**Hydraulic gear pump for mobile machines**

**Who needs it, and why**
- Builders of loaders and container handlers need a fixed-displacement oil pump that bolts to an engine or gearbox.
- It feeds lifting and steering circuits. The circuit has its own relief valve.

**Performance**
- At least 70 L/min at 3,000 rpm
- 250 bar continuous, 500 to 3,000 rpm
- Clockwise, seen on the shaft
- The host's drive gives at most 140 N m

**Conditions**
- Mineral oil, ISO VG 32 to 68, filtered to 25 microns, -15 to 80 °C
- Inlet pressure 0.8 to 2 bar absolute
- Outdoors, in rain and dirt

**Fits to**
- SAE J744 B two-bolt mounting: pilot 101.6 mm, 14.3 mm holes 146 mm apart
- SAE B splined coupling: 13 teeth, 16/32 pitch, 30 degrees; shaft ends 41 mm ahead of the mounting face
- Hoses: G1 suction, G3/4 pressure, ISO 1179-1

**Room and mass**
- 155 mm behind the mounting face, without hoses
- 190 mm wide and 170 mm high, hose fittings included
- 14 kg at most

**Service**
- The shaft seal can be changed without opening the pump.
- Other seals and worn running parts can be changed with hand tools.

**Business**
- 10,000 a year
- Middle of the market: cost matters, but a pump that fails stops the machine.
- We make hydraulic components. We have no gear shaver and no machine to grind gear teeth.

---

**What 250 bar and 70 L/min ask for**

70 L/min at 3,000 rpm is 23.3 cm³ a turn with no leakage. I aim at 26, which gives 78 L/min and leaves a tenth for slip. I also size everything for 275 bar, a tenth over the duty. The ideal torque is then 26 cm³ × 27.5 N/mm² / 2π = 114 N m, or about 126 with losses. The host gives 140, so there is no room for a much bigger pump.

Displacement per mm of gear width is π/2 × (tip diameter² − centres² − base pitch²/3). Two 13-tooth, module 3 gears with 47.9 mm tips on 42 mm centres give 0.79 cm³ per mm, so they are 33 mm wide. Module 2.5 would need about 47 mm of width. The body would grow from 138 to some 152 mm, nearly all the room allowed, and the side load would rise by a fifth.

Thirteen teeth would be undercut without profile shift. A shift of 0.62 cures that and spreads the shafts, which leaves 14 mm between the 28 mm bush seats. The contact ratio is 1.17, which is low but continuous.

Outlet pressure surrounds each gear except for about 90 degrees on the inlet side. That arc's chord is 34 mm, so the side load is 34 × 33 × 27.5 = 31 kN. Tooth force brings the worse gear to an estimated 34 kN. This load, more than the torque, shapes the pump.

**Two castings and one joint**

A front flange, a middle ring and a rear cover would be easy to bore, but would give two joints that the pressure tries to part. I use a front cover and a closed-bottom body, with one joint.

The ports can't go on the sides. Even a plain 110 mm wide body leaves only 40 mm a side for a suction fitting and its elbow. Both ports therefore face rearward, 60 mm apart. The passages from the mesh bend on the way, so drilling them would need plugs, and those on the pressure side would have to hold 275 bar. A sand core makes them in one go: 26 mm for suction, where oil runs at 2.5 m/s, and 20 mm for pressure.

Both castings are ductile iron. Aluminium would save mass that I don't need to save, and with less than half the stiffness it would let the joint open more than twice as far. Sand casting suits 10,000 a year and asks for 3 degrees of draft and generous fillets. Gear bores, bush seats, dowel holes and spigot are cut in one set-up, because they must agree.

The body's oval spigot enters the cover by 4 mm. Its end seats 0.05 mm before the outer joint face, so the clamping force lands beside the seal. Four M12 studs at 110 N m give about 50 kN each. If the whole area out to the O-ring groove's outer wall, 5,900 mm², saw 275 bar, the force would be 163 kN against 200 kN of preload. Scatter in tightening can take a quarter off that, to 150 kN, so the joint has to be worked out with the true, one-sided pressure.

The mounting flange hides the upper two fixings. A screw 41 mm long can't enter the gap behind it, but a nut can. The studs therefore stand only one thread out of the nuts, and the 10.8 mm nut passes with under a millimetre to spare. The nut seats are cut from the side with a disc cutter.

**Carrying 34 kN on a 25 mm shaft**

Each gear is one piece with its journals. A loose gear on a 25 mm shaft would have 5 mm of steel under the tooth roots, less a keyway. The steel is 20MnCr5, carburised to 60 HRC.

Half the load, 17 kN, acts at mid-bush, 21.6 mm from the gear face. That gives 240 N/mm² in the journal. The ground R2 fillet raises it to an estimated 430, still to be checked against the hardened fillet's fatigue limit. The 18 mm waist behind the spline sees 110 N/mm² in torsion.

Bought wrapped bushes, 25 × 28 × 30 with a PTFE lining, see 17,000 / (25 × 30) = 23 N/mm² at up to 3.9 m/s. Whether the oil film bears that, above all at 500 rpm with hot oil, must be settled with their maker. I considered sliding bearing blocks, but the accurate figure-of-eight bore would grow from 45 to about 93 mm deep, and the blocks would have to slide under that side load. Fixed bushes leave only thin plates to move.

We can't shave or grind teeth. The gears are hobbed, given a second light hobbing cut, hardened, and ground on journals and gear faces but not on the flanks.

**Sealing the gear ends**

Fixed end clearance would leak with the cube of the gap, and wear would widen it. Instead, a 6 mm phosphor bronze plate at each end is pressed on the gears by outlet oil. A 3-shaped nitrile seal bounds the pressure behind the plate. I estimate 1,644 mm² pushing against about 1,440 mm² lifting (1,560 if the teeth's own faces are counted at full pressure), so the plate should close without being crushed on the gears. The second count leaves only 5%, so the pressure across the face needs a closer sum, and the seal groove must move if it falls short. A glass-filled nylon strip keeps the rubber out of the gap behind the plate.

Pockets in the plate's face free oil caught between the teeth. The land between them is 6.5 mm, under the 7.7 mm between the two tooth contacts, so the caught oil always has a way out. One plate shape serves both ends. It is blanked from strip, milled and lapped. The seals and strips are moulded.

**Keeping pressure off the shaft seal**

A drain between the bush seats joins the far end of every bush to the inlet, so the shaft seal sees at most 1 bar above the air. A plain lip seal bears about half that, so I buy a short-lipped pressure type rated 2 bar at 3,000 rpm. A circlip holds it from the front, and its lugs clear the shaft, so it comes out with the pump closed. The O-ring, dowels, studs and nuts are also bought.

**Order of assembly**

1. Press two bushes into each casting. Fit the dowels and studs to the body.
2. Grease a seal and strip into each plate. Slide in the rear plate, both gears and the front plate, with the open sides of the seals toward the inlet.
3. Fit shaft seal, circlip and O-ring to the cover. Lower it over a sleeve on the spline. The unevenly placed dowels allow one way round only.
4. Tighten the nuts crosswise, run the pump in by steps to full pressure, flush and test.
5. Degrease the outside, mask shaft, pilot, flange face and ports, and paint.

**Check against the brief**

One change asked for below, the tools for the bushes, isn't in the model yet; release waits for it and for the sums still open.

- Flow: 78 L/min ideal; 70 delivered is to be tested.
- 250 bar: shafts, bushes and studs are figured at 275, with the doubts named above; the castings' stress and fatigue are still to be worked out, and endurance to be tested.
- 500 to 3,000 rpm, and filling at 0.8 bar with cold oil: to be tested.
- Oil: nitrile rubber suits mineral oil from -15 to 80 °C; wear with 25 micron filtering is to be tested.
- Torque: about 126 N m expected at 275 bar, against 140; to be tested.
- Rotation: met. Run backwards, the pump would blow out its shaft seal. A raised arrow, cast in the hollow round the shaft, therefore shows the fitter the way to turn before the pump is bolted on; a separate drain would spare the seal, but costs a third hose.
- Room: met with straight hose fittings, 138 mm behind the face, 172 wide, 150.5 high.
- Mass: met, about 12 kg.
- Mounting: met, with a 101.57 mm pilot and 14.3 mm holes 146 mm apart. A 6 mm pilot would cover the shaft seal's boss, but fall 3.7 mm short of the standard's 9.7. The pilot is therefore 9.7 mm high, which costs some 50 g.
- Spline and ports: met, with 13 teeth, 16/32 pitch, 30 degrees, ending 41 mm ahead of the face; G1 and G3/4.
- Weather: to be tested. Castings painted before machining would have bare machined faces, and the studs and nuts are bought only blackened. These would rust, so the pump is painted after assembly, with shaft, pilot, flange face and ports masked.
- Service: met for seals, plates and gears; missed for the bushes, which need a press, as a puller would get only 0.5 mm of bush edge, much of it soft lining. We must supply a narrow chisel to curl the old bush in at its open joint, and a hand-screwed mandrel to seat the new one; a trial has to show that the seat stays whole. A scored body is scrapped.
- Cost: not costed; quotes are needed before release.

Three weak spots remain. At full pressure, bush play of 0.02 mm and about 0.03 mm of bending use up the 0.05 mm tip clearance. Some tips will cut a shallow track on the inlet side, so the run-in and flush can't be skipped. The joint may open by a few hundredths beside the inlet and pass up to an estimated 0.7 L/min inside the pump; if the joint's sum confirms it, the studs need more preload or the castings more stiffness. Hardening distortion stays on the tooth flanks, so noise needs testing.

design.py (build123d, millimetres) builds the pieces and their assembly, and ends with product, the parts list, where each made piece names the folder of its shop programs. Its other words: bodies: what moves as one, the first standing still; joins: how the copies of a body hold; joints: a tree, each at 0 in the pose drawn; couples: gears, screws, belts and cables; order: each copy with the way it comes from, and how far; show: about six seconds of the product at work; stands: false if it is held, hung or bolted down; mounted: what a wall, door or bench holds; part_of: the larger machine; yearly: how many are made in a year; spec: the ratings, loads, sizes and flows of such a product.

FILE: design.py
"""Cast-iron external gear pump: 26 cm3/rev, 275 bar, clockwise, SAE B flange and spline, rear ports.

Pieces are drawn with Z along the shafts, rearward from the mounting face, Y up, and the inlet at +X.
"""
import math

from build123d import *


# Gears: one pair pumps 0.79 cm3 a turn for each mm of width
MODULE, TEETH, PRESSURE_ANGLE, SHIFT, BACKLASH = 3, 13, 20, 0.62, 0.12
CENTRES, CHAMBER_D, GEAR_W, ROOT_FILLET = 42, 48, 33, 0.7
TIP_PLAY = 0.05  # full pressure takes it up on the inlet side, where the tips bed in as the pump is run in and flushed
FACE_PLAY, END_PLAY, JOURNAL_PLAY = 0.03, 0.2, 0.04
TIP_D, AXIS_Y = CHAMBER_D - 2 * TIP_PLAY, CENTRES / 2
DRIVE, IDLER = AXES = [(0, AXIS_Y), (0, -AXIS_Y)]

# Shaft end: SAE B spline, 13 teeth, 16/32 pitch, 30 degrees, flat root
SPLINE_MODULE, SPLINE_TEETH, SPLINE_ANGLE, SPLINE_D, SPLINE_ROOT_D = 25.4 / 16, 13, 30, 21.8, 18.5
SPLINE_PLAY = 0.05  # off the teeth's thickness, for the side fit of ANSI B92.1
SHAFT_END_Z = -41
SPLINE_Z, WAIST_Z, SHOULDER_Z = -17.5, -15, -5  # the waist is 10 long, so that the hob's rim passes over the shoulder
WAIST_D, WAIST_FILLET, SPLINE_CHAMFER, END_CHAMFER = 18, 1.5, 2, 1
LEAD_D, LEAD_L = 22.5, 3  # lead-in for the lip of the shaft seal, DIN 3760
CENTRE_D, CENTRE_DRILL, CENTRE_DEPTH = 8, 3, 9  # 60 degree centre holes
JOURNAL_FILLET = 2  # ground in one with journal and gear face

# Bought parts
BUSH_BORE, BUSH_OD, BUSH_L, BUSH_SUNK = 25, 28, 30, 0.5  # ISO 3547
OILWAY_W, OILWAY_DEPTH, BUSH_JOINT = 5, 0.7, 0.3  # along the bush
LIP_SEAL_OD, LIP_SEAL_W, LIP_SEAL_PLAY = 35, 7, 0.3  # a pressure seal in the sizes of DIN 3760
BUSH_PRESS, LIP_SEAL_PRESS = 0.06, 0.2  # both are sold so much larger than their seats
CLIP_T, CLIP_LUG, CLIP_B, CLIP_HOLE, CLIP_GAP = 1.27, 4.6, 3.3, 2, 7.5  # ASME B18.27, 1 3/8 in: closed, its lugs pass over the shaft
CLIP_GROOVE_D, CLIP_GROOVE_W, CLIP_Z, CLIP_TURN = 37.1, 1.45, 1, -75
STUD_D, STUD_PITCH, STUD_IN, STUD_NUT_END = 12, 1.75, 24, 22  # DIN 835
STUD_L = 54  # only one thread stands out, so that a nut passes between its end and the flange
DOWEL_D, DOWEL_L, DOWEL_IN, DOWEL_PRESS = 8, 24, 13, 0.01  # ISO 8734, m6
NUT_AF, NUT_H, NUT_TURNS = 18, 10.8, (10, 20, 20, 20)  # ISO 4032, class 10, tightened to 110 N m
O_RING_BORE, O_RING_CORD = 85, 2.5
JOURNAL_D = BUSH_BORE - JOURNAL_PLAY

# Thrust plates and their seals
PLATE_T, PLATE_BORE, PLATE_WAIST_R = 6, 26, 6
PLATE_CHAMFER = 1.5  # clears the journal's fillet, and bounds the face that the oil lifts
GROOVE_R, GROOVE_W, GROOVE_DEPTH, GROOVE_BEND, GROOVE_BRIDGE = 15, 4, 2.4, 7, 1.5
GROOVE_END_Y = 16  # leaves a tenth or more area behind the plate than the oil in the teeth lifts
BACKUP_W, BACKUP_H, SEAL_W, SEAL_H, LEDGE_H = 1.5, 1.2, 3, 2.9, 1.4
SEAL_OVER = 0.2  # the seal's ends stand out of the plate and press on the gear bores
VENT_LAND, VENT_L, VENT_W, VENT_DEPTH, VENT_R = 6.5, 18, 12, 1.2, 2  # pockets that free the oil caught in the mesh
# Channels in the running face, by their angle from the mesh round through the inlet
CHANNEL_W = 3
FEED_W, FEED_FROM, FEED_TO = 1, 108, 312  # along the rim: brings outlet pressure to all but the sealing teeth
DRAW_R, DRAW_ANGLE = 18, 50  # from the bore to the filling tooth roots, whose suction draws cool oil through the bush

# Outline and joint of both castings, which are of EN-GJS-500-7
DRAFT, CROWN_R, CORNER_R, CROWN_BLEND = 3, 48.5, 11, 8
STUD_X, STUD_Y, STUD_HOLE = 41.5, 41, 13
STUDS = [(x, y) for x in (-STUD_X, STUD_X) for y in (-STUD_Y, STUD_Y)]
HEIGHT = AXIS_Y + CROWN_R  # of the mesh above the floor
JOINT_Z, SEAM = 56, 0.8
SPIGOT_R, SPIGOT_H, SPIGOT_PLAY, SPIGOT_FILLET, SPIGOT_CHAMFER = 36, 4, 0.06, 1, 0.8  # oval interlock
NIP = 0.05  # the spigot's end, which seals, seats so much before the joint face
DOWELS = [(44, 22), (-44, -18)]  # they locate the cover, which fits one way round only
DOWEL_TIGHT, DOWEL_SLIP = 7.99, 8.02  # reamers for the body and the cover
DOWEL_DEPTH, DOWEL_DRILL, DOWEL_DRILLED = 14, 7.8, 15
O_GROOVE_W, O_GROOVE_DEPTH, O_GROOVE_FILLET = 3.4, 1.9, 0.5
O_RING_R = (O_RING_BORE + O_RING_CORD) / 2 - CENTRES / math.pi
SEAT_DEPTH, CHAMFER = BUSH_SUNK + BUSH_L, 0.5  # each bush is pressed down to a shoulder
ROOM_D, ROOM_DEPTH = 26, 34  # oil room beyond that shoulder
DRAIN_X, DRAIN_D = 5, 6  # joins the bushes' far ends to the inlet; it lies between the seats, so that they are whole
UNDERCUT_D, UNDERCUT_W, UNDERCUT_IN = 25, 2.5, 7.5  # joins each oil room to the drain
SUMP_X, SUMP_D, SUMP_DEPTH = 11, 14, 2  # joins the drain to the inlet, behind the thrust plate

# Front cover: SAE J744 B two-bolt flange
PILOT_D, PILOT_PLAY, PILOT_H, PILOT_CHAMFER = 101.6, 0.03, 9.7, 1.2
BOLT_SPAN, BOLT_HOLE = 146, 14.3
BOLTS = [(x, AXIS_Y) for x in (-BOLT_SPAN / 2, BOLT_SPAN / 2)]
BOLT_SEAT_D, BOLT_SEAT_Z = 30, 10  # takes a 1/2 in or M14 washer, and runs out at the ear's tip
FLANGE_SPAN, FLANGE_R, FLANGE_SLOPE, EAR_R, FLANGE_T = 172, 60, 30, 12, 16
RECESS_D, RECESS_Z, RECESS_FILLET = 89, 4, 3
BOSS_D, BOSS_H, RIB_R, RIB_H, RIB_FILLET = 50, 5.5, 8, 2.5, 2.5
MARK_D, MARK_H, MARK_R, MARK_ANGLES = 11.5, 0.4, 35, (42, 138, -42)  # round marks of the core's vents
ARROW_W, ARROW_HEAD, ARROW_H, ARROW_ANGLE = 4, 10, 1, 225  # raised arrow between the marks: the way the shaft must turn
NECK_R, NECK_FILLET, EDGE_R = 32, 3, 1.5
SPINE_W, SPINE_Z, SPINE_FILLET, BACK_Z = 36, 30, 4, 33
CHIN_W, CHIN_R, CHIN_Z, CHIN_CORNER = 40, 33, 12, 5  # boss over the idler's bush
NUT_Z = 38.5
NUT_SEAT_D, NUT_SEAT_OUT, NUT_SEAT_ANGLE = 63, 20.5, 20  # the flange hides the nut seats, so they are cut from the side
NUT_SEAT = Vector(STUD_X, STUD_Y) + Vector(NUT_SEAT_OUT, 0).rotate(Axis.Z, NUT_SEAT_ANGLE)
NUT_SEATS = [(math.copysign(NUT_SEAT.X, x), math.copysign(NUT_SEAT.Y, y)) for x, y in STUDS]

# Body
LENGTH, BODY_W, BODY_H = 138, 110, 104
PAD_SPAN, PAD_Z, PAD_L, PAD_FILLET = 133, 93.5, 73, 5
CROWN_Z, CROWN_ROUND = 103, 8
DIP_W, DIP_L, DIP_Z, DIP_DEPTH, DIP_R = 42, 20, 118, 10, 6  # hollow between crown and port block
WAIST_SLOT = (38, 20)  # clears the cusps between the gear bores
MOUTH_LEAD, MOUTH_ANGLE = 0.5, 30  # lead-in for gears, plates and seals
MOUTHS = [(-0.3, y) for _, y in AXES]  # it narrows toward the inlet, where the front seal's ends have to fill it
STUD_DRILL, STUD_THREAD, STUD_DRILLED = 10.2, 27, 33
# ISO 1179-1 ports, G1 in and G3/4 out: side, thread, pitch, tap drill, spot face, cored gallery
PORTS = [(1, 33.25, 2.309, 30.75, 42, 26), (-1, 26.44, 1.814, 24.5, 34, 20)]
PORT_X, PORT_SEAT, PORT_THREAD, PORT_DEPTH = 30, 0.3, 25, 29
GALLERY_X, GALLERY_Z, GALLERY_BEND = 48, 111, 16

# Places along the shafts
MOUTH_Z = JOINT_Z - SPIGOT_H
FLOOR_Z = MOUTH_Z + GEAR_W + 2 * PLATE_T + END_PLAY
MID_Z = (MOUTH_Z + FLOOR_Z) / 2
GEAR_Z = (MID_Z - GEAR_W / 2, MID_Z + GEAR_W / 2)
BUSH_Z = (MOUTH_Z - BUSH_SUNK - BUSH_L, FLOOR_Z + BUSH_SUNK)
JOURNAL_Z = (BUSH_Z[0], BUSH_Z[1] + BUSH_L)
LIP_SEAL_Z = CLIP_Z + CLIP_GROOVE_W + LIP_SEAL_PLAY

ON_PLANE = (Align.CENTER, Align.CENTER, Align.MIN)


def tan(degrees):
    return math.tan(math.radians(degrees))


def rounds(places, d, z0, z1):
    """Cylinders along Z, for bores and bosses."""
    with BuildPart(mode=Mode.PRIVATE) as part:
        with Locations(*[(x, y, z0) for x, y in places]):
            Cylinder(d / 2, z1 - z0, align=ON_PLANE)
    return part.part


def drafted(z, lean):
    """A cast face of the cover, which leans away from the parting at X = 0."""
    return Plane((0, 0, z), z_dir=(lean * tan(DRAFT), 0, 1))


def oval(r):
    with BuildSketch(mode=Mode.PRIVATE) as sketch:
        SlotCenterToCenter(CENTRES, 2 * r, rotation=90)
    return sketch.sketch


def cover_outline():
    with BuildSketch(mode=Mode.PRIVATE) as outline:
        RectangleRounded(2 * (STUD_X + CORNER_R), 2 * (STUD_Y + CORNER_R), CORNER_R)
        add(oval(CROWN_R))
        fillet(outline.vertices().filter_by(lambda v: 1 < abs(v.X) < STUD_X - 1), CROWN_BLEND)
    return outline.sketch


def cover_recess(front):
    """The cored hollow inside the pilot, with its two ribs."""
    with BuildPart(mode=Mode.PRIVATE) as recess:
        with BuildSketch(Plane.XZ) as section:
            lean = [(z, (z + PILOT_H) * tan(DRAFT)) for z in (front, RECESS_Z)]
            Polygon(*[(RECESS_D / 2 - s, z) for z, s in lean], *[(BOSS_D / 2 + s, z) for z, s in lean[::-1]], align=None)
            fillet(section.vertices().group_by(Axis.Y)[-1], RECESS_FILLET)
        revolve(axis=Axis.Z)
        with Locations((0, 0, RIB_R - RIB_H)):
            Cylinder(RIB_R, PILOT_D, rotation=(90, 0, 90), mode=Mode.SUBTRACT)
        fillet(recess.edges(Select.LAST).filter_by(lambda e: abs(e.center().X) < RIB_R), RIB_FILLET)
        with Locations((0, 0, RECESS_Z)), Locations(*[Rot(Z=a) * Pos(MARK_R) for a in MARK_ANGLES]):
            Cylinder(MARK_D / 2, 2 * MARK_H, mode=Mode.SUBTRACT)
        with BuildSketch(Plane.XY.offset(RECESS_Z - ARROW_H)):  # an eighth of a ring, and the arrow's head
            Circle(MARK_R + ARROW_W / 2)
            Circle(MARK_R - ARROW_W / 2, mode=Mode.SUBTRACT)
            with Locations(Rot(Z=ARROW_ANGLE)):
                Polygon((0, 0), (PILOT_D, -PILOT_D), (PILOT_D, ARROW_W), align=None, mode=Mode.INTERSECT)
                Polygon((MARK_R - MARK_D / 2, 0), (MARK_R + MARK_D / 2, 0), (MARK_R, ARROW_HEAD), align=None)
        extrude(amount=2 * ARROW_H, mode=Mode.SUBTRACT)
    return Pos(0, AXIS_Y) * recess.part


def cover_neck():
    """The neck round the drive shaft, and the boss under it that holds the idler's bush."""
    with BuildPart(mode=Mode.PRIVATE) as neck:
        with BuildSketch() as section:
            add(oval(CHIN_R))
            Rectangle(CHIN_W, 2 * BODY_H, align=(Align.CENTER, Align.MAX), mode=Mode.INTERSECT)
            with Locations(DRIVE):
                Circle(NECK_R)
            fillet(section.vertices().filter_by(lambda v: abs(v.X) > 1 and v.Y < 0), CHIN_CORNER)
        extrude(amount=MOUTH_Z)
        split(bisect_by=drafted(CHIN_Z, -1))
        fillet(neck.faces().sort_by(Axis.Z)[0].edges(), EDGE_R)
    return neck.part


def cover_form(stock=0):
    """The outside of the cover, with stock on the flange face and the joint face."""
    with BuildPart(mode=Mode.PRIVATE) as form:
        with BuildPart() as flange:
            with BuildSketch(Plane((0, AXIS_Y, -stock))) as diamond:
                apex = FLANGE_R / math.cos(math.radians(FLANGE_SLOPE))
                Polygon((apex / tan(FLANGE_SLOPE), 0), (0, apex), (-apex / tan(FLANGE_SLOPE), 0), (0, -apex))
                fillet(diamond.vertices().sort_by(Axis.X)[1:3], FLANGE_R)
                Circle(FLANGE_SPAN / 2, mode=Mode.INTERSECT)
                fillet(diamond.vertices().filter_by(lambda v: abs(v.X) > FLANGE_R and abs(v.Y) > 1), EAR_R)
            extrude(amount=BACK_Z)
            split(bisect_by=drafted(FLANGE_T, 1), keep=Keep.BOTTOM)
            fillet(flange.faces().sort_by(Axis.Z)[-1].edges(), EDGE_R)
            add(cover_neck())
            fillet(flange.edges(Select.NEW), NECK_FILLET)
            split(bisect_by=Plane.XY.offset((FLANGE_T + SPINE_Z) / 2), keep=Keep.BOTTOM)
        with BuildPart() as back:
            extrude(Plane.XY.offset(JOINT_Z + stock) * cover_outline(), -JOINT_Z)
            with BuildSketch(Plane.XZ) as step:  # the drafted front of the back plate, with its raised spine
                front = [(-BODY_W, SPINE_Z), (SPINE_W / 2, SPINE_Z), (SPINE_W / 2 + BACK_Z - SPINE_Z, BACK_Z), (BODY_W, BACK_Z)]
                Polygon((-BODY_W, 0), (BODY_W, 0), *[(x, z + x * tan(DRAFT)) for x, z in front[::-1]], align=None)
                fillet(step.vertices().filter_by_position(Axis.X, 0, SPINE_W), SPINE_FILLET)
            extrude(amount=BODY_H, both=True, mode=Mode.SUBTRACT)
            fillet([e for e in back.edges(Select.NEW) if abs((e @ 0).X - (e @ 1).X) > 0.01 or abs(e.center().X) > STUD_X], EDGE_R)
            add(cover_neck())
            fillet(back.edges(Select.NEW), NECK_FILLET)
            split(bisect_by=Plane.XY.offset((FLANGE_T + SPINE_Z) / 2))
        split(bisect_by=Plane.YZ)
        mirror(about=Plane.YZ)
    return form.part


def bush_seats(z, way):
    """Two bush seats and their drain, sunk from the face at z."""
    with BuildPart(mode=Mode.PRIVATE) as seats:
        add(rounds(AXES, BUSH_OD, 0, SEAT_DEPTH))
        add(rounds(AXES, ROOM_D, 0, ROOM_DEPTH))
        with BuildSketch(Plane.XY.offset(ROOM_DEPTH)), GridLocations(0, CENTRES - UNDERCUT_IN, 1, 2):
            SlotCenterToCenter(UNDERCUT_IN, UNDERCUT_D, rotation=90)
        extrude(amount=-UNDERCUT_W)
        add(rounds([(DRAIN_X, 0)], DRAIN_D, 0, ROOM_DEPTH))
        add(rounds([(SUMP_X, 0)], SUMP_D, 0, SUMP_DEPTH))
        with Locations(*AXES):
            Cone(BUSH_OD / 2 + CHAMFER, BUSH_OD / 2, CHAMFER, align=ON_PLANE)
    return Plane((0, 0, z), (1, 0, 0), (0, 0, way)) * seats.part


def dowel_holes(d, way):
    """Reamed from the joint face, and drilled a little deeper."""
    with BuildPart(mode=Mode.PRIVATE) as holes:
        for size, depth in ((d, DOWEL_DEPTH), (DOWEL_DRILL, DOWEL_DRILLED)):
            add(rounds(DOWELS, size, *sorted((JOINT_Z, JOINT_Z + way * depth))))
    return holes.part


def make_front_cover():
    with BuildPart() as cover:
        add(cover_form())
        split(bisect_by=Plane.XY.offset(JOINT_Z - NIP), keep=Keep.BOTTOM)
        chamfer(cover.faces().sort_by(Axis.Z)[-1].edges(), SEAM)
        with BuildSketch(Plane.XY.offset(MOUTH_Z)):
            add(oval(SPIGOT_R))
        extrude(amount=SPIGOT_H, mode=Mode.SUBTRACT)
        fillet(cover.edges(Select.LAST).group_by(Axis.Z)[0], SPIGOT_FILLET)
        chamfer(cover.faces().sort_by(Axis.Z)[-1].inner_wires()[0].edges(), SPIGOT_CHAMFER)
        add(rounds([DRIVE], PILOT_D - PILOT_PLAY, -PILOT_H, 0))
        chamfer(cover.faces().sort_by(Axis.Z)[0].edges(), PILOT_CHAMFER)
        add(cover_recess(-PILOT_H), mode=Mode.SUBTRACT)
        for bores in (
            rounds([DRIVE], (BOSS_D + RECESS_D) / 2, -PILOT_H, -BOSS_H),
            rounds([DRIVE], LIP_SEAL_OD, -BOSS_H, LIP_SEAL_Z + LIP_SEAL_W),
            rounds([DRIVE], CLIP_GROOVE_D, CLIP_Z, CLIP_Z + CLIP_GROOVE_W),
            rounds([DRIVE], ROOM_D, 0, MOUTH_Z),
            rounds(BOLTS, BOLT_HOLE, 0, FLANGE_T),
            rounds(BOLTS, BOLT_SEAT_D, BOLT_SEAT_Z, FLANGE_T),
            rounds(STUDS, STUD_HOLE, NUT_Z, JOINT_Z),
            rounds(NUT_SEATS, NUT_SEAT_D, NUT_Z - NUT_H, NUT_Z),
            dowel_holes(DOWEL_SLIP, -1),
            bush_seats(MOUTH_Z, -1),
        ):
            add(bores, mode=Mode.SUBTRACT)
        with Locations((0, AXIS_Y, -BOSS_H)):
            Cone(LIP_SEAL_OD / 2 + CHAMFER, LIP_SEAL_OD / 2, 3 * CHAMFER, align=ON_PLANE, mode=Mode.SUBTRACT)
        with BuildSketch(Plane.XY.offset(MOUTH_Z)):
            add(oval(O_RING_R + O_GROOVE_W / 2))
            add(oval(O_RING_R - O_GROOVE_W / 2), mode=Mode.SUBTRACT)
        extrude(amount=-O_GROOVE_DEPTH, mode=Mode.SUBTRACT)
        fillet(cover.edges(Select.LAST).group_by(Axis.Z)[0], O_GROOVE_FILLET)
    return cover.part


def body_form():
    """The outside of the body, parted at Y = 0. It runs on past the four faces that are machined."""
    past, top = 10, BODY_H / 2
    with BuildPart(mode=Mode.PRIVATE) as form:
        with BuildSketch(Plane.ZX):
            with Locations(((MOUTH_Z + LENGTH) / 2, 0)):
                Rectangle(LENGTH - MOUTH_Z + 2 * past, BODY_W)
            with Locations((PAD_Z, 0)):
                Rectangle(PAD_L, PAD_SPAN + 2 * past)
        extrude(amount=top, taper=DRAFT)
        inner = lambda e: abs(e.center().X) < PAD_SPAN / 2 and MOUTH_Z - past / 2 < e.center().Z < LENGTH + past / 2
        fillet(form.edges().filter_by(inner).filter_by_position(Axis.Y, 1, top - 1), PAD_FILLET)
        fillet(form.faces().sort_by(Axis.Y)[-1].edges().filter_by(inner), CORNER_R)
        with BuildPart() as crown:
            with BuildSketch(Plane((0, AXIS_Y, 0), (0, -1, 0), (-1, 0, 0))) as section:
                Polygon((0, MOUTH_Z - past), (CROWN_R, MOUTH_Z - past), (CROWN_R, CROWN_Z), (0, CROWN_Z + CROWN_R * tan(DRAFT)), align=None)
                fillet(section.vertices().sort_by_distance((CROWN_R, CROWN_Z))[0], CROWN_ROUND)
            revolve(axis=Axis((0, AXIS_Y, 0), (0, 0, 1)))
            split(bisect_by=Plane.ZX)
        split(bisect_by=Plane.XY.offset(MOUTH_Z - past / 2))
        foot = form.edges().filter_by_position(Axis.Y, top - 0.01, top + 0.01).filter_by_position(Axis.Z, MOUTH_Z, DIP_Z)
        fillet(foot.filter_by(lambda e: abs(e.center().X) < STUD_X - 2), CROWN_BLEND)
        with BuildPart(mode=Mode.SUBTRACT) as dip:
            with BuildSketch(Plane.ZX.offset(top - DIP_DEPTH)):
                with Locations((DIP_Z, 0)):
                    Rectangle(DIP_L, DIP_W)
            extrude(amount=CROWN_R, taper=-DRAFT)
            fillet(dip.edges().sort_by(Axis.Y)[:8], DIP_R)
        fillet(form.edges(Select.LAST).filter_by_position(Axis.Y, top - 0.01, top + DIP_R), EDGE_R)
        mirror(about=Plane.ZX)
    return form.part


def gallery(side, d, end=LENGTH):
    """A cored passage from the mesh of the gears to a port."""
    with BuildPart(mode=Mode.PRIVATE) as passage:
        with BuildLine(Plane.XZ):
            FilletPolyline((0, MID_Z), (side * GALLERY_X, MID_Z), (side * PORT_X, GALLERY_Z), (side * PORT_X, end), radius=GALLERY_BEND)
        with BuildSketch(Plane((0, 0, MID_Z), (0, 0, -1), (side, 0, 0))):
            Circle(d / 2)
        sweep()
    return passage.part


def make_body():
    with BuildPart() as body:
        add(body_form())
        with Locations((0, 0, JOINT_Z)):
            Box(PAD_SPAN, 2 * BODY_H, LENGTH - JOINT_Z, align=ON_PLANE, mode=Mode.INTERSECT)
        fillet(body.faces().sort_by(Axis.Z)[-1].edges(), EDGE_R)
        with BuildSketch(Plane.XY.offset(MOUTH_Z)):
            add(oval(SPIGOT_R - SPIGOT_PLAY))
        extrude(amount=SPIGOT_H)
        fillet(body.edges(Select.LAST).group_by(Axis.Z)[-1], SPIGOT_FILLET)
        chamfer(body.faces().sort_by(Axis.Z)[0].edges(), SPIGOT_CHAMFER)
        with BuildSketch(Plane.XY.offset(MOUTH_Z)):
            with Locations(*AXES):
                Circle(CHAMBER_D / 2)
            SlotOverall(*WAIST_SLOT)
        extrude(amount=FLOOR_Z - MOUTH_Z, mode=Mode.SUBTRACT)
        with Locations(*[(x, y, MOUTH_Z) for x, y in MOUTHS]):
            Cone(CHAMBER_D / 2 + MOUTH_LEAD, CHAMBER_D / 2 - MOUTH_LEAD, 2 * MOUTH_LEAD / tan(MOUTH_ANGLE), align=ON_PLANE, mode=Mode.SUBTRACT)
        add(bush_seats(FLOOR_Z, 1), mode=Mode.SUBTRACT)
        add(dowel_holes(DOWEL_TIGHT, 1), mode=Mode.SUBTRACT)
        add(rounds(STUDS, STUD_D, JOINT_Z, JOINT_Z + STUD_THREAD), mode=Mode.SUBTRACT)
        add(rounds(STUDS, STUD_DRILL, JOINT_Z, JOINT_Z + STUD_DRILLED), mode=Mode.SUBTRACT)
        for side, thread, _, drill, seat, bore in PORTS:
            add(gallery(side, bore), mode=Mode.SUBTRACT)
            for d, depth in ((seat, PORT_SEAT), (thread, PORT_THREAD), (drill, PORT_DEPTH)):
                add(rounds([(side * PORT_X, 0)], d, LENGTH - depth, LENGTH), mode=Mode.SUBTRACT)
    return body.part


def toothed(module, teeth, angle, thickness, root_d, tip_d, root_fillet=0):
    """Involute teeth of that thickness on the pitch circle, with a gap on +X."""
    base = module * teeth / 2 * math.cos(math.radians(angle))
    involute = lambda r: math.sqrt((r / base) ** 2 - 1) - math.acos(base / r)
    start = max(base, root_d / 2)
    radii = [start + (tip_d / 2 - start) * (k / 8) ** 2 for k in range(9)]
    turns = [thickness / (module * teeth) + involute(module * teeth / 2) - involute(r) for r in radii]
    flank = [(r * math.cos(t), r * math.sin(t)) for r, t in zip(radii, turns)]
    with BuildSketch(mode=Mode.PRIVATE) as tooth:
        with BuildLine():
            Line((0, 0), flank[0])
            Spline(flank)
            Line(flank[-1], (tip_d / 2 + 1, 0))
            mirror(about=Plane.XZ)
        make_face()
    with BuildSketch(mode=Mode.PRIVATE) as wheel:
        Circle(root_d / 2)
        with PolarLocations(0, teeth, 180 / teeth):
            add(tooth.sketch)
        if root_fillet:
            fillet(wheel.vertices().filter_by(lambda v: math.hypot(v.X, v.Y) < root_d / 2 + 0.01), root_fillet)
    return wheel.sketch


def gear_shaft(nose):
    """A gear in one piece with its journals; nose is the outline (r, z) of the shaft's front end."""
    r, (front, rear), end = JOURNAL_D / 2, GEAR_Z, JOURNAL_Z[1]
    thickness = MODULE * (math.pi / 2 + 2 * SHIFT * tan(PRESSURE_ANGLE)) - BACKLASH
    with BuildPart(mode=Mode.PRIVATE) as shaft:
        with BuildSketch(Plane.XZ) as section:
            Polygon((0, nose[0][1]), *nose, (r, front), (TIP_D / 2, front), (TIP_D / 2, rear), (r, rear),
                    (r, end - END_CHAMFER), (r - END_CHAMFER, end), (0, end), align=None)
            fillet([section.vertices().sort_by_distance((r, z))[0] for z in GEAR_Z], JOURNAL_FILLET)
            cone = (CENTRE_D - CENTRE_DRILL) / 2 / tan(30)
            hole = [(0, 0), (CENTRE_D / 2, 0), (CENTRE_DRILL / 2, cone), (CENTRE_DRILL / 2, CENTRE_DEPTH - CENTRE_DRILL / 2 / tan(59)), (0, CENTRE_DEPTH)]
            Polygon(*[(x, nose[0][1] + s) for x, s in hole], align=None, mode=Mode.SUBTRACT)
            Polygon(*[(x, end - s) for x, s in hole[::-1]], align=None, mode=Mode.SUBTRACT)
        revolve(axis=Axis.Z)
        with BuildSketch(Plane.XY.offset(front)):
            Circle(TIP_D)
            add(toothed(MODULE, TEETH, PRESSURE_ANGLE, thickness, MODULE * (TEETH - 2.5 + 2 * SHIFT), TIP_D + 0.5, ROOT_FILLET), mode=Mode.SUBTRACT)
        extrude(amount=GEAR_W, mode=Mode.SUBTRACT)
    return shaft.part


def make_drive_gear():
    nose = [(WAIST_D / 2, SHAFT_END_Z), (SPLINE_D / 2, SHAFT_END_Z + SPLINE_CHAMFER), (SPLINE_D / 2, SPLINE_Z), (WAIST_D / 2, WAIST_Z),
            (WAIST_D / 2, SHOULDER_Z), (LEAD_D / 2, SHOULDER_Z), (JOURNAL_D / 2, SHOULDER_Z + LEAD_L)]
    with BuildPart() as gear:
        add(gear_shaft(nose))
        shoulder = gear.edges().filter_by(GeomType.CIRCLE).filter_by_position(Axis.Z, SHOULDER_Z - 0.1, SHOULDER_Z + 0.1)
        fillet(shoulder.sort_by(SortBy.RADIUS)[0], WAIST_FILLET)
        with BuildSketch(Plane.XY.offset(SHAFT_END_Z)):
            Circle(SPLINE_D)
            add(toothed(SPLINE_MODULE, SPLINE_TEETH, SPLINE_ANGLE, SPLINE_MODULE * math.pi / 2 - SPLINE_PLAY, SPLINE_ROOT_D, SPLINE_D + 0.5), mode=Mode.SUBTRACT)
        extrude(amount=WAIST_Z - SHAFT_END_Z, mode=Mode.SUBTRACT)
    return gear.part


def make_idler_gear():
    return gear_shaft([(JOURNAL_D / 2 - END_CHAMFER, JOURNAL_Z[0]), (JOURNAL_D / 2, JOURNAL_Z[0] + END_CHAMFER)])


def figure_eight(grow=0):
    """The outline of a thrust plate."""
    waist = math.sqrt((TIP_D / 2 + PLATE_WAIST_R) ** 2 - AXIS_Y**2)
    with BuildSketch(mode=Mode.PRIVATE) as outline:
        Polygon((waist, 0), DRIVE, (-waist, 0), IDLER)
        with GridLocations(2 * waist, 0, 2, 1):
            Circle(PLATE_WAIST_R - grow, mode=Mode.SUBTRACT)
        with Locations(*AXES):
            Circle(TIP_D / 2 + grow)
    return outline.sketch


def suction_zone(grow=0):
    """The part of a plate's back that the 3-shaped seal keeps at inlet pressure."""
    with BuildSketch(mode=Mode.PRIVATE) as zone:
        with PolarLocations(AXIS_Y, 2, 90), Locations(Rot(Z=180)):
            Circle(GROOVE_R + grow)
        with Locations((-GROOVE_BRIDGE - grow, 0)):
            Rectangle(TIP_D, 2 * (GROOVE_END_Y + grow), align=(Align.MIN, Align.CENTER))
        fillet(zone.vertices().sort_by(Axis.X)[:4], GROOVE_BEND - grow)
    return zone.sketch


def three(width, height, over=0):
    """A band along the seal groove, from its low-pressure wall outward."""
    with BuildPart(mode=Mode.PRIVATE) as band:
        with BuildSketch():
            add(suction_zone(width))
            add(suction_zone(), mode=Mode.SUBTRACT)
            add(figure_eight(over), mode=Mode.INTERSECT)
        extrude(amount=height)
    return band.part


def plate_channels():
    """The middle lines of the channels in a plate's running face."""
    with BuildLine(mode=Mode.PRIVATE) as paths:
        CenterArc(DRIVE, (TIP_D + CHANNEL_W) / 2 - FEED_W, FEED_FROM - 90, FEED_TO - FEED_FROM)
        PolarLine(DRIVE, DRAW_R, DRAW_ANGLE - 90)
        mirror(about=Plane.XZ)
    return paths.edges()


def make_thrust_plate():
    """The running face lies on Z = 0."""
    with BuildPart() as plate:
        extrude(figure_eight(), PLATE_T)
        add(Pos(Z=PLATE_T - GROOVE_DEPTH) * three(GROOVE_W, GROOVE_DEPTH), mode=Mode.SUBTRACT)
        add(rounds(AXES, PLATE_BORE, 0, PLATE_T), mode=Mode.SUBTRACT)
        chamfer(plate.edges(Select.LAST).group_by(Axis.Z)[0], PLATE_CHAMFER)
        with BuildSketch():
            for path in plate_channels():
                SlotArc(path, CHANNEL_W)
            with GridLocations(VENT_LAND + VENT_L, 0, 2, 1):
                RectangleRounded(VENT_L, VENT_W, VENT_R)
        extrude(amount=VENT_DEPTH, mode=Mode.SUBTRACT)
    return plate.part


def make_plate_seal():
    """At its free height: the casting behind the plate squeezes it by a seventh."""
    with BuildPart() as seal:
        add(three(SEAL_W, SEAL_H, SEAL_OVER))
        extrude(Pos(Z=LEDGE_H) * suction_zone(BACKUP_W), SEAL_H, mode=Mode.SUBTRACT)
    return seal.part


def make_backup_strip():
    """It lies on the seal's ledge, which lifts it against the casting to shut the gap behind the plate."""
    return three(BACKUP_W, BACKUP_H)


def make_case_seal():
    """An O-ring along the oval groove, at its free section: the spigot squeezes it by a quarter."""
    path = oval(O_RING_R).wire()
    with BuildPart() as ring:
        with BuildSketch(Plane(path @ 0, z_dir=path % 0)):
            Circle(O_RING_CORD / 2)
        sweep(path=path)
    return ring.part


def make_bush():
    with BuildPart() as bush:
        Cylinder((BUSH_OD + BUSH_PRESS) / 2, BUSH_L, align=ON_PLANE)
        chamfer(bush.edges().filter_by(GeomType.CIRCLE), CHAMFER)
        Hole(BUSH_BORE / 2)
        with BuildSketch():  # the oilway and the strip's joint lie toward the outlet, away from the load
            Rectangle(BUSH_OD, OILWAY_W, align=(Align.MAX, Align.CENTER))
            Circle(BUSH_BORE / 2 + OILWAY_DEPTH, mode=Mode.INTERSECT)
            Rectangle(BUSH_OD, BUSH_JOINT, align=(Align.MAX, Align.CENTER))
        extrude(amount=BUSH_L, mode=Mode.SUBTRACT)
    return bush.part


def make_shaft_seal():
    """The lip faces the oil, at +Z. It is short and thick, so that a boosted inlet doesn't flatten it on the shaft."""
    r, h, w = JOURNAL_D / 2, (LIP_SEAL_OD + LIP_SEAL_PRESS - JOURNAL_D) / 2, LIP_SEAL_W
    ring = [(0.93, 0), (1, 0.1), (1, 0.9), (0.93, 1), (0.76, 1), (0.72, 0.95), (0.72, 0.28)]
    lip = [(0.36, 0.28), (0.3, 0.4), (0.3, 0.6), (0.36, 0.64), (0.3, 0.72), (0.16, 0.72), (0, 0.54), (0.1, 0.28), (0.22, 0)]
    with BuildPart() as seal:
        with BuildSketch(Plane.XZ):
            Polygon(*[(r + a * h, b * w) for a, b in ring], *[(r + a * w, b * w) for a, b in lip], align=None)
            with Locations((r + 0.34 * w, 0.5 * w)):
                Circle(0.07 * w)  # garter spring
            with Locations((r + 0.45 * h, 0), (r + 0.65 * h, 0)):
                Circle(0.04 * w, mode=Mode.SUBTRACT)  # rings moulded in the outer face
        revolve(axis=Axis.Z)
    return seal.part


def make_circlip():
    outer = CLIP_GROOVE_D / 2
    reach, across = outer - CLIP_LUG + CLIP_HOLE, CLIP_GAP / 2 + CLIP_HOLE
    turn = math.degrees(math.asin(across / reach))
    with BuildPart() as clip:
        with BuildSketch():
            Circle(outer)
            with Locations((0, -0.2 * CLIP_B)):
                Circle(outer - 0.8 * CLIP_B, mode=Mode.SUBTRACT)
            Polygon((0, 0), (-outer * tan(turn), -outer), (outer * tan(turn), -outer), align=None, mode=Mode.SUBTRACT)
            with Locations(*[Rot(Z=side * turn - 90) * Pos(reach) for side in (-1, 1)]):
                with Locations((CLIP_LUG / 2, 0)):
                    SlotCenterToCenter(CLIP_LUG, 2 * CLIP_HOLE)
                Circle(CLIP_HOLE / 2, mode=Mode.SUBTRACT)
            Circle(outer, mode=Mode.INTERSECT)
        extrude(amount=CLIP_T)
    return clip.part


def make_dowel():
    with BuildPart() as dowel:
        Cylinder((DOWEL_D + DOWEL_PRESS) / 2, DOWEL_L, align=ON_PLANE)
        chamfer(dowel.edges().filter_by(GeomType.CIRCLE), CHAMFER)
    return dowel.part


def make_stud():
    with BuildPart() as stud:
        Cylinder(STUD_D / 2, STUD_L, align=ON_PLANE)
        chamfer(stud.edges().filter_by(GeomType.CIRCLE), END_CHAMFER)
    return stud.part


def make_nut():
    with BuildPart() as nut:
        with BuildSketch(Plane.XZ):
            Polygon((STUD_D / 2, 0), (NUT_AF / 2, 0), (NUT_AF / 2 + NUT_H / 2 / tan(30), NUT_H / 2), (NUT_AF / 2, NUT_H), (STUD_D / 2, NUT_H), align=None)
        revolve(axis=Axis.Z)
        with BuildSketch():
            RegularPolygon(NUT_AF / 2, 6, major_radius=False)
        extrude(amount=NUT_H, mode=Mode.INTERSECT)
    return nut.part


if __name__ == "__main__":
    pump = Location(Plane((0, 0, HEIGHT), (0, 1, 0), (1, 0, 0)))
    drive, idler = (pump * Pos(*axis) for axis in AXES)
    sides = [pump * Pos(Z=GEAR_Z[1] + FACE_PLAY), pump * Pos(Z=GEAR_Z[0] - FACE_PLAY) * Rot(X=180)]  # rear, front
    in_groove, on_ledge = Pos(Z=PLATE_T - GROOVE_DEPTH), Pos(Z=PLATE_T + END_PLAY / 2 - FACE_PLAY - BACKUP_H)
    plate, seal, strip, bush = make_thrust_plate(), make_plate_seal(), make_backup_strip(), make_bush()
    dowel, stud, nut = make_dowel(), make_stud(), make_nut()
    assembly = Compound(children=[
        pump * make_body(),  # Body-1
        pump * make_front_cover(),  # Front cover-1
        drive * Rot(Z=90) * make_drive_gear(),  # Drive gear-1
        idler * Rot(Z=90) * make_idler_gear(),  # Idler gear-1
        *[side * plate for side in sides],  # Thrust plate
        *[side * in_groove * seal for side in sides],  # Plate seal
        *[side * on_ledge * strip for side in sides],  # Backup strip
        *[axis * Pos(Z=z) * bush for z in BUSH_Z for axis in (drive, idler)],  # Bush
        pump * Pos(Z=MOUTH_Z - O_GROOVE_DEPTH / 2) * make_case_seal(),  # Case seal-1
        drive * Pos(Z=LIP_SEAL_Z) * make_shaft_seal(),  # Shaft seal-1
        drive * Pos(Z=CLIP_Z) * Rot(Z=CLIP_TURN) * make_circlip(),  # Circlip-1
        *[pump * Pos(x, y, JOINT_Z + DOWEL_IN - DOWEL_L) * dowel for x, y in DOWELS],  # Dowel
        *[pump * Pos(x, y, JOINT_Z + STUD_IN - STUD_L) * stud for x, y in STUDS],  # Stud
        *[pump * Pos(x, y, NUT_Z - NUT_H) * Rot(Z=turn) * nut for (x, y), turn in zip(STUDS, NUT_TURNS)],  # Nut
    ])

FRONT, REAR = [-1, 0, 0], [1, 0, 0]
product = {
    "name": "Hydraulic gear pump",
    "yearly": 10000,
    "pieces": {
        "Body": {"folder": "body", "material": "ductile iron", "finish": "#26323c paint",
                 "threads": [{"male": False, "d": STUD_D, "pitch": STUD_PITCH, "from": [x, y, JOINT_Z], "to": [x, y, JOINT_Z + STUD_THREAD]} for x, y in STUDS]
                 + [{"male": False, "d": d, "pitch": pitch, "from": [side * PORT_X, 0, LENGTH], "to": [side * PORT_X, 0, LENGTH - PORT_THREAD]} for side, d, pitch, *_ in PORTS]},
        "Front cover": {"folder": "front_cover", "material": "ductile iron", "finish": "#26323c paint"},  # flange face and pilot stay bare
        "Drive gear": {"folder": "drive_gear", "material": "case-hardening steel 20MnCr5", "finish": "ground steel"},
        "Idler gear": {"folder": "idler_gear", "material": "case-hardening steel 20MnCr5", "finish": "ground steel"},
        "Thrust plate": {"folder": "thrust_plate", "material": "phosphor bronze", "finish": "bronze"},
        "Plate seal": {"folder": "plate_seal", "material": "rubber NBR", "finish": "black rubber"},
        "Backup strip": {"folder": "backup_strip", "material": "PA6-GF30", "finish": "white plastic"},
        "Bush": {"bought": "wrapped composite bush 25 x 28 x 30, ISO 3547, with axial oil groove", "material": "mild steel strip with sintered bronze and PTFE lining", "finish": "tin-plated steel", "grams": 27.5},
        "Case seal": {"bought": "O-ring 85 x 2.5, NBR 90", "material": "rubber NBR", "finish": "black rubber", "grams": 1.7},
        "Shaft seal": {"bought": "rotary shaft seal 25 x 35 x 7, pressure type with short lip, nbr, 2 bar at 3000 rpm", "material": "rubber NBR", "finish": "black rubber", "grams": 8},
        "Circlip": {"bought": "bore circlip ASME B18.27 1 3/8 in, 35 x 1.27, groove 37.1 x 1.45", "material": "spring steel", "finish": "blackened spring steel", "grams": 2.7},
        "Dowel": {"bought": "hardened dowel pin 8 m6 x 24, steel, ISO 8734", "material": "hardened steel, 60 HRC", "finish": "ground steel", "grams": 9.5},
        "Stud": {"bought": "stud DIN 835 M12 x 30, class 10.9", "material": "steel", "finish": "blackened steel", "grams": 42,
                 "threads": [{"male": True, "d": STUD_D, "pitch": STUD_PITCH, "from": [0, 0, a], "to": [0, 0, b]} for a, b in ((0, STUD_NUT_END), (STUD_L - STUD_IN, STUD_L))]},
        "Nut": {"bought": "ISO4032 M12", "material": "steel", "finish": "#26323c paint"},  # painted with the pump, as is the stud's end
    },
    "bodies": {"housing": ["Body-1", "Front cover-1"], "drive": ["Drive gear-1"], "idler": ["Idler gear-1"]},
    "joins": [["Bush-1", "Front cover-1", "press"], ["Bush-2", "Front cover-1", "press"], ["Bush-3", "Body-1", "press"], ["Bush-4", "Body-1", "press"],
              ["Dowel-1", "Body-1", "press"], ["Dowel-2", "Body-1", "press"], ["Shaft seal-1", "Front cover-1", "press"], ["Circlip-1", "Front cover-1", "snap"]],
    "joints": [{"name": name, "type": "hinge", "on": "housing", "moves": name, "at": [MID_Z, 0, HEIGHT + y], "axis": REAR} for name, (_, y) in zip(("drive", "idler"), AXES)],
    "couples": [{"follows": "idler", "drive": "drive", "ratio": -1, "between": ["Idler gear-1", "Drive gear-1"]}],
    "order": [
        {"put": ["Body-1"]},
        {"put": ["Bush-3", "Bush-4"], "from": FRONT, "travel": 75},
        {"put": ["Dowel-1", "Dowel-2"], "from": FRONT, "travel": 25},
        {"put": ["Stud-1", "Stud-2", "Stud-3", "Stud-4"], "from": FRONT, "travel": 35},
        {"group": "rear plate", "steps": [{"put": ["Thrust plate-1"]}, {"put": ["Plate seal-1"], "from": REAR, "travel": 10}, {"put": ["Backup strip-1"], "from": REAR, "travel": 10}]},
        {"put": ["@rear plate"], "from": FRONT, "travel": 80},
        {"put": ["Drive gear-1"], "from": FRONT, "travel": 100},
        {"put": ["Idler gear-1"], "from": FRONT, "travel": 165},
        {"group": "front plate", "steps": [{"put": ["Thrust plate-2"]}, {"put": ["Plate seal-2"], "from": FRONT, "travel": 10}, {"put": ["Backup strip-2"], "from": FRONT, "travel": 10}]},
        {"put": ["@front plate"], "from": FRONT, "travel": 105},
        {"group": "cover", "steps": [
            {"put": ["Front cover-1"]},
            {"put": ["Bush-1", "Bush-2", "Case seal-1"], "from": REAR, "travel": 40},
            {"put": ["Shaft seal-1"], "from": FRONT, "travel": 25},
            {"put": ["Circlip-1"], "from": FRONT, "travel": 20},
        ]},
        {"put": ["@cover"], "from": FRONT, "travel": 105},
        {"put": ["Nut-1", "Nut-3"], "from": FRONT, "travel": 50},
        {"put": ["Nut-2", "Nut-4"], "path": [[-13, 0, 0], [0, 0, 60]]},
    ],
    "show": [{"move": {"drive": 1080}, "seconds": 6, "steady": True}],
    "stands": False,
    "mounted": ["Front cover-1"],
    "part_of": "hydraulic system of a container handler",
    "spec": {
        "size": [LENGTH - SHAFT_END_Z, FLANGE_SPAN, HEIGHT + AXIS_Y + FLANGE_R],
        "grams": 12300,
        "mates": [["Front cover-1", "SAE B pump"], ["Body-1", "G1 port", [LENGTH - PORT_SEAT, PORT_X, HEIGHT], REAR], ["Body-1", "G3/4 port", [LENGTH - PORT_SEAT, -PORT_X, HEIGHT], REAR]],
        "loads": [{"in": "Body-1", "bar": 275}, {"joint": "drive", "newton_metres": 126}],  # the pressure acts on the outlet side only, and on the cover too
        "work": [{"drive": "drive", "by": "motor", "out": "idler", "travel": 360, "newtons": 57000, "rated": 126000}],
        # Each port is open as far as the gears; the tooth spaces carry the oil across, and the mesh shuts the way back
        "flows": [{"of": "mineral oil", "bar": 275, "in": [LENGTH - 5, PORT_X, HEIGHT], "out": [LENGTH - 5, -PORT_X, HEIGHT]}],
    },
}
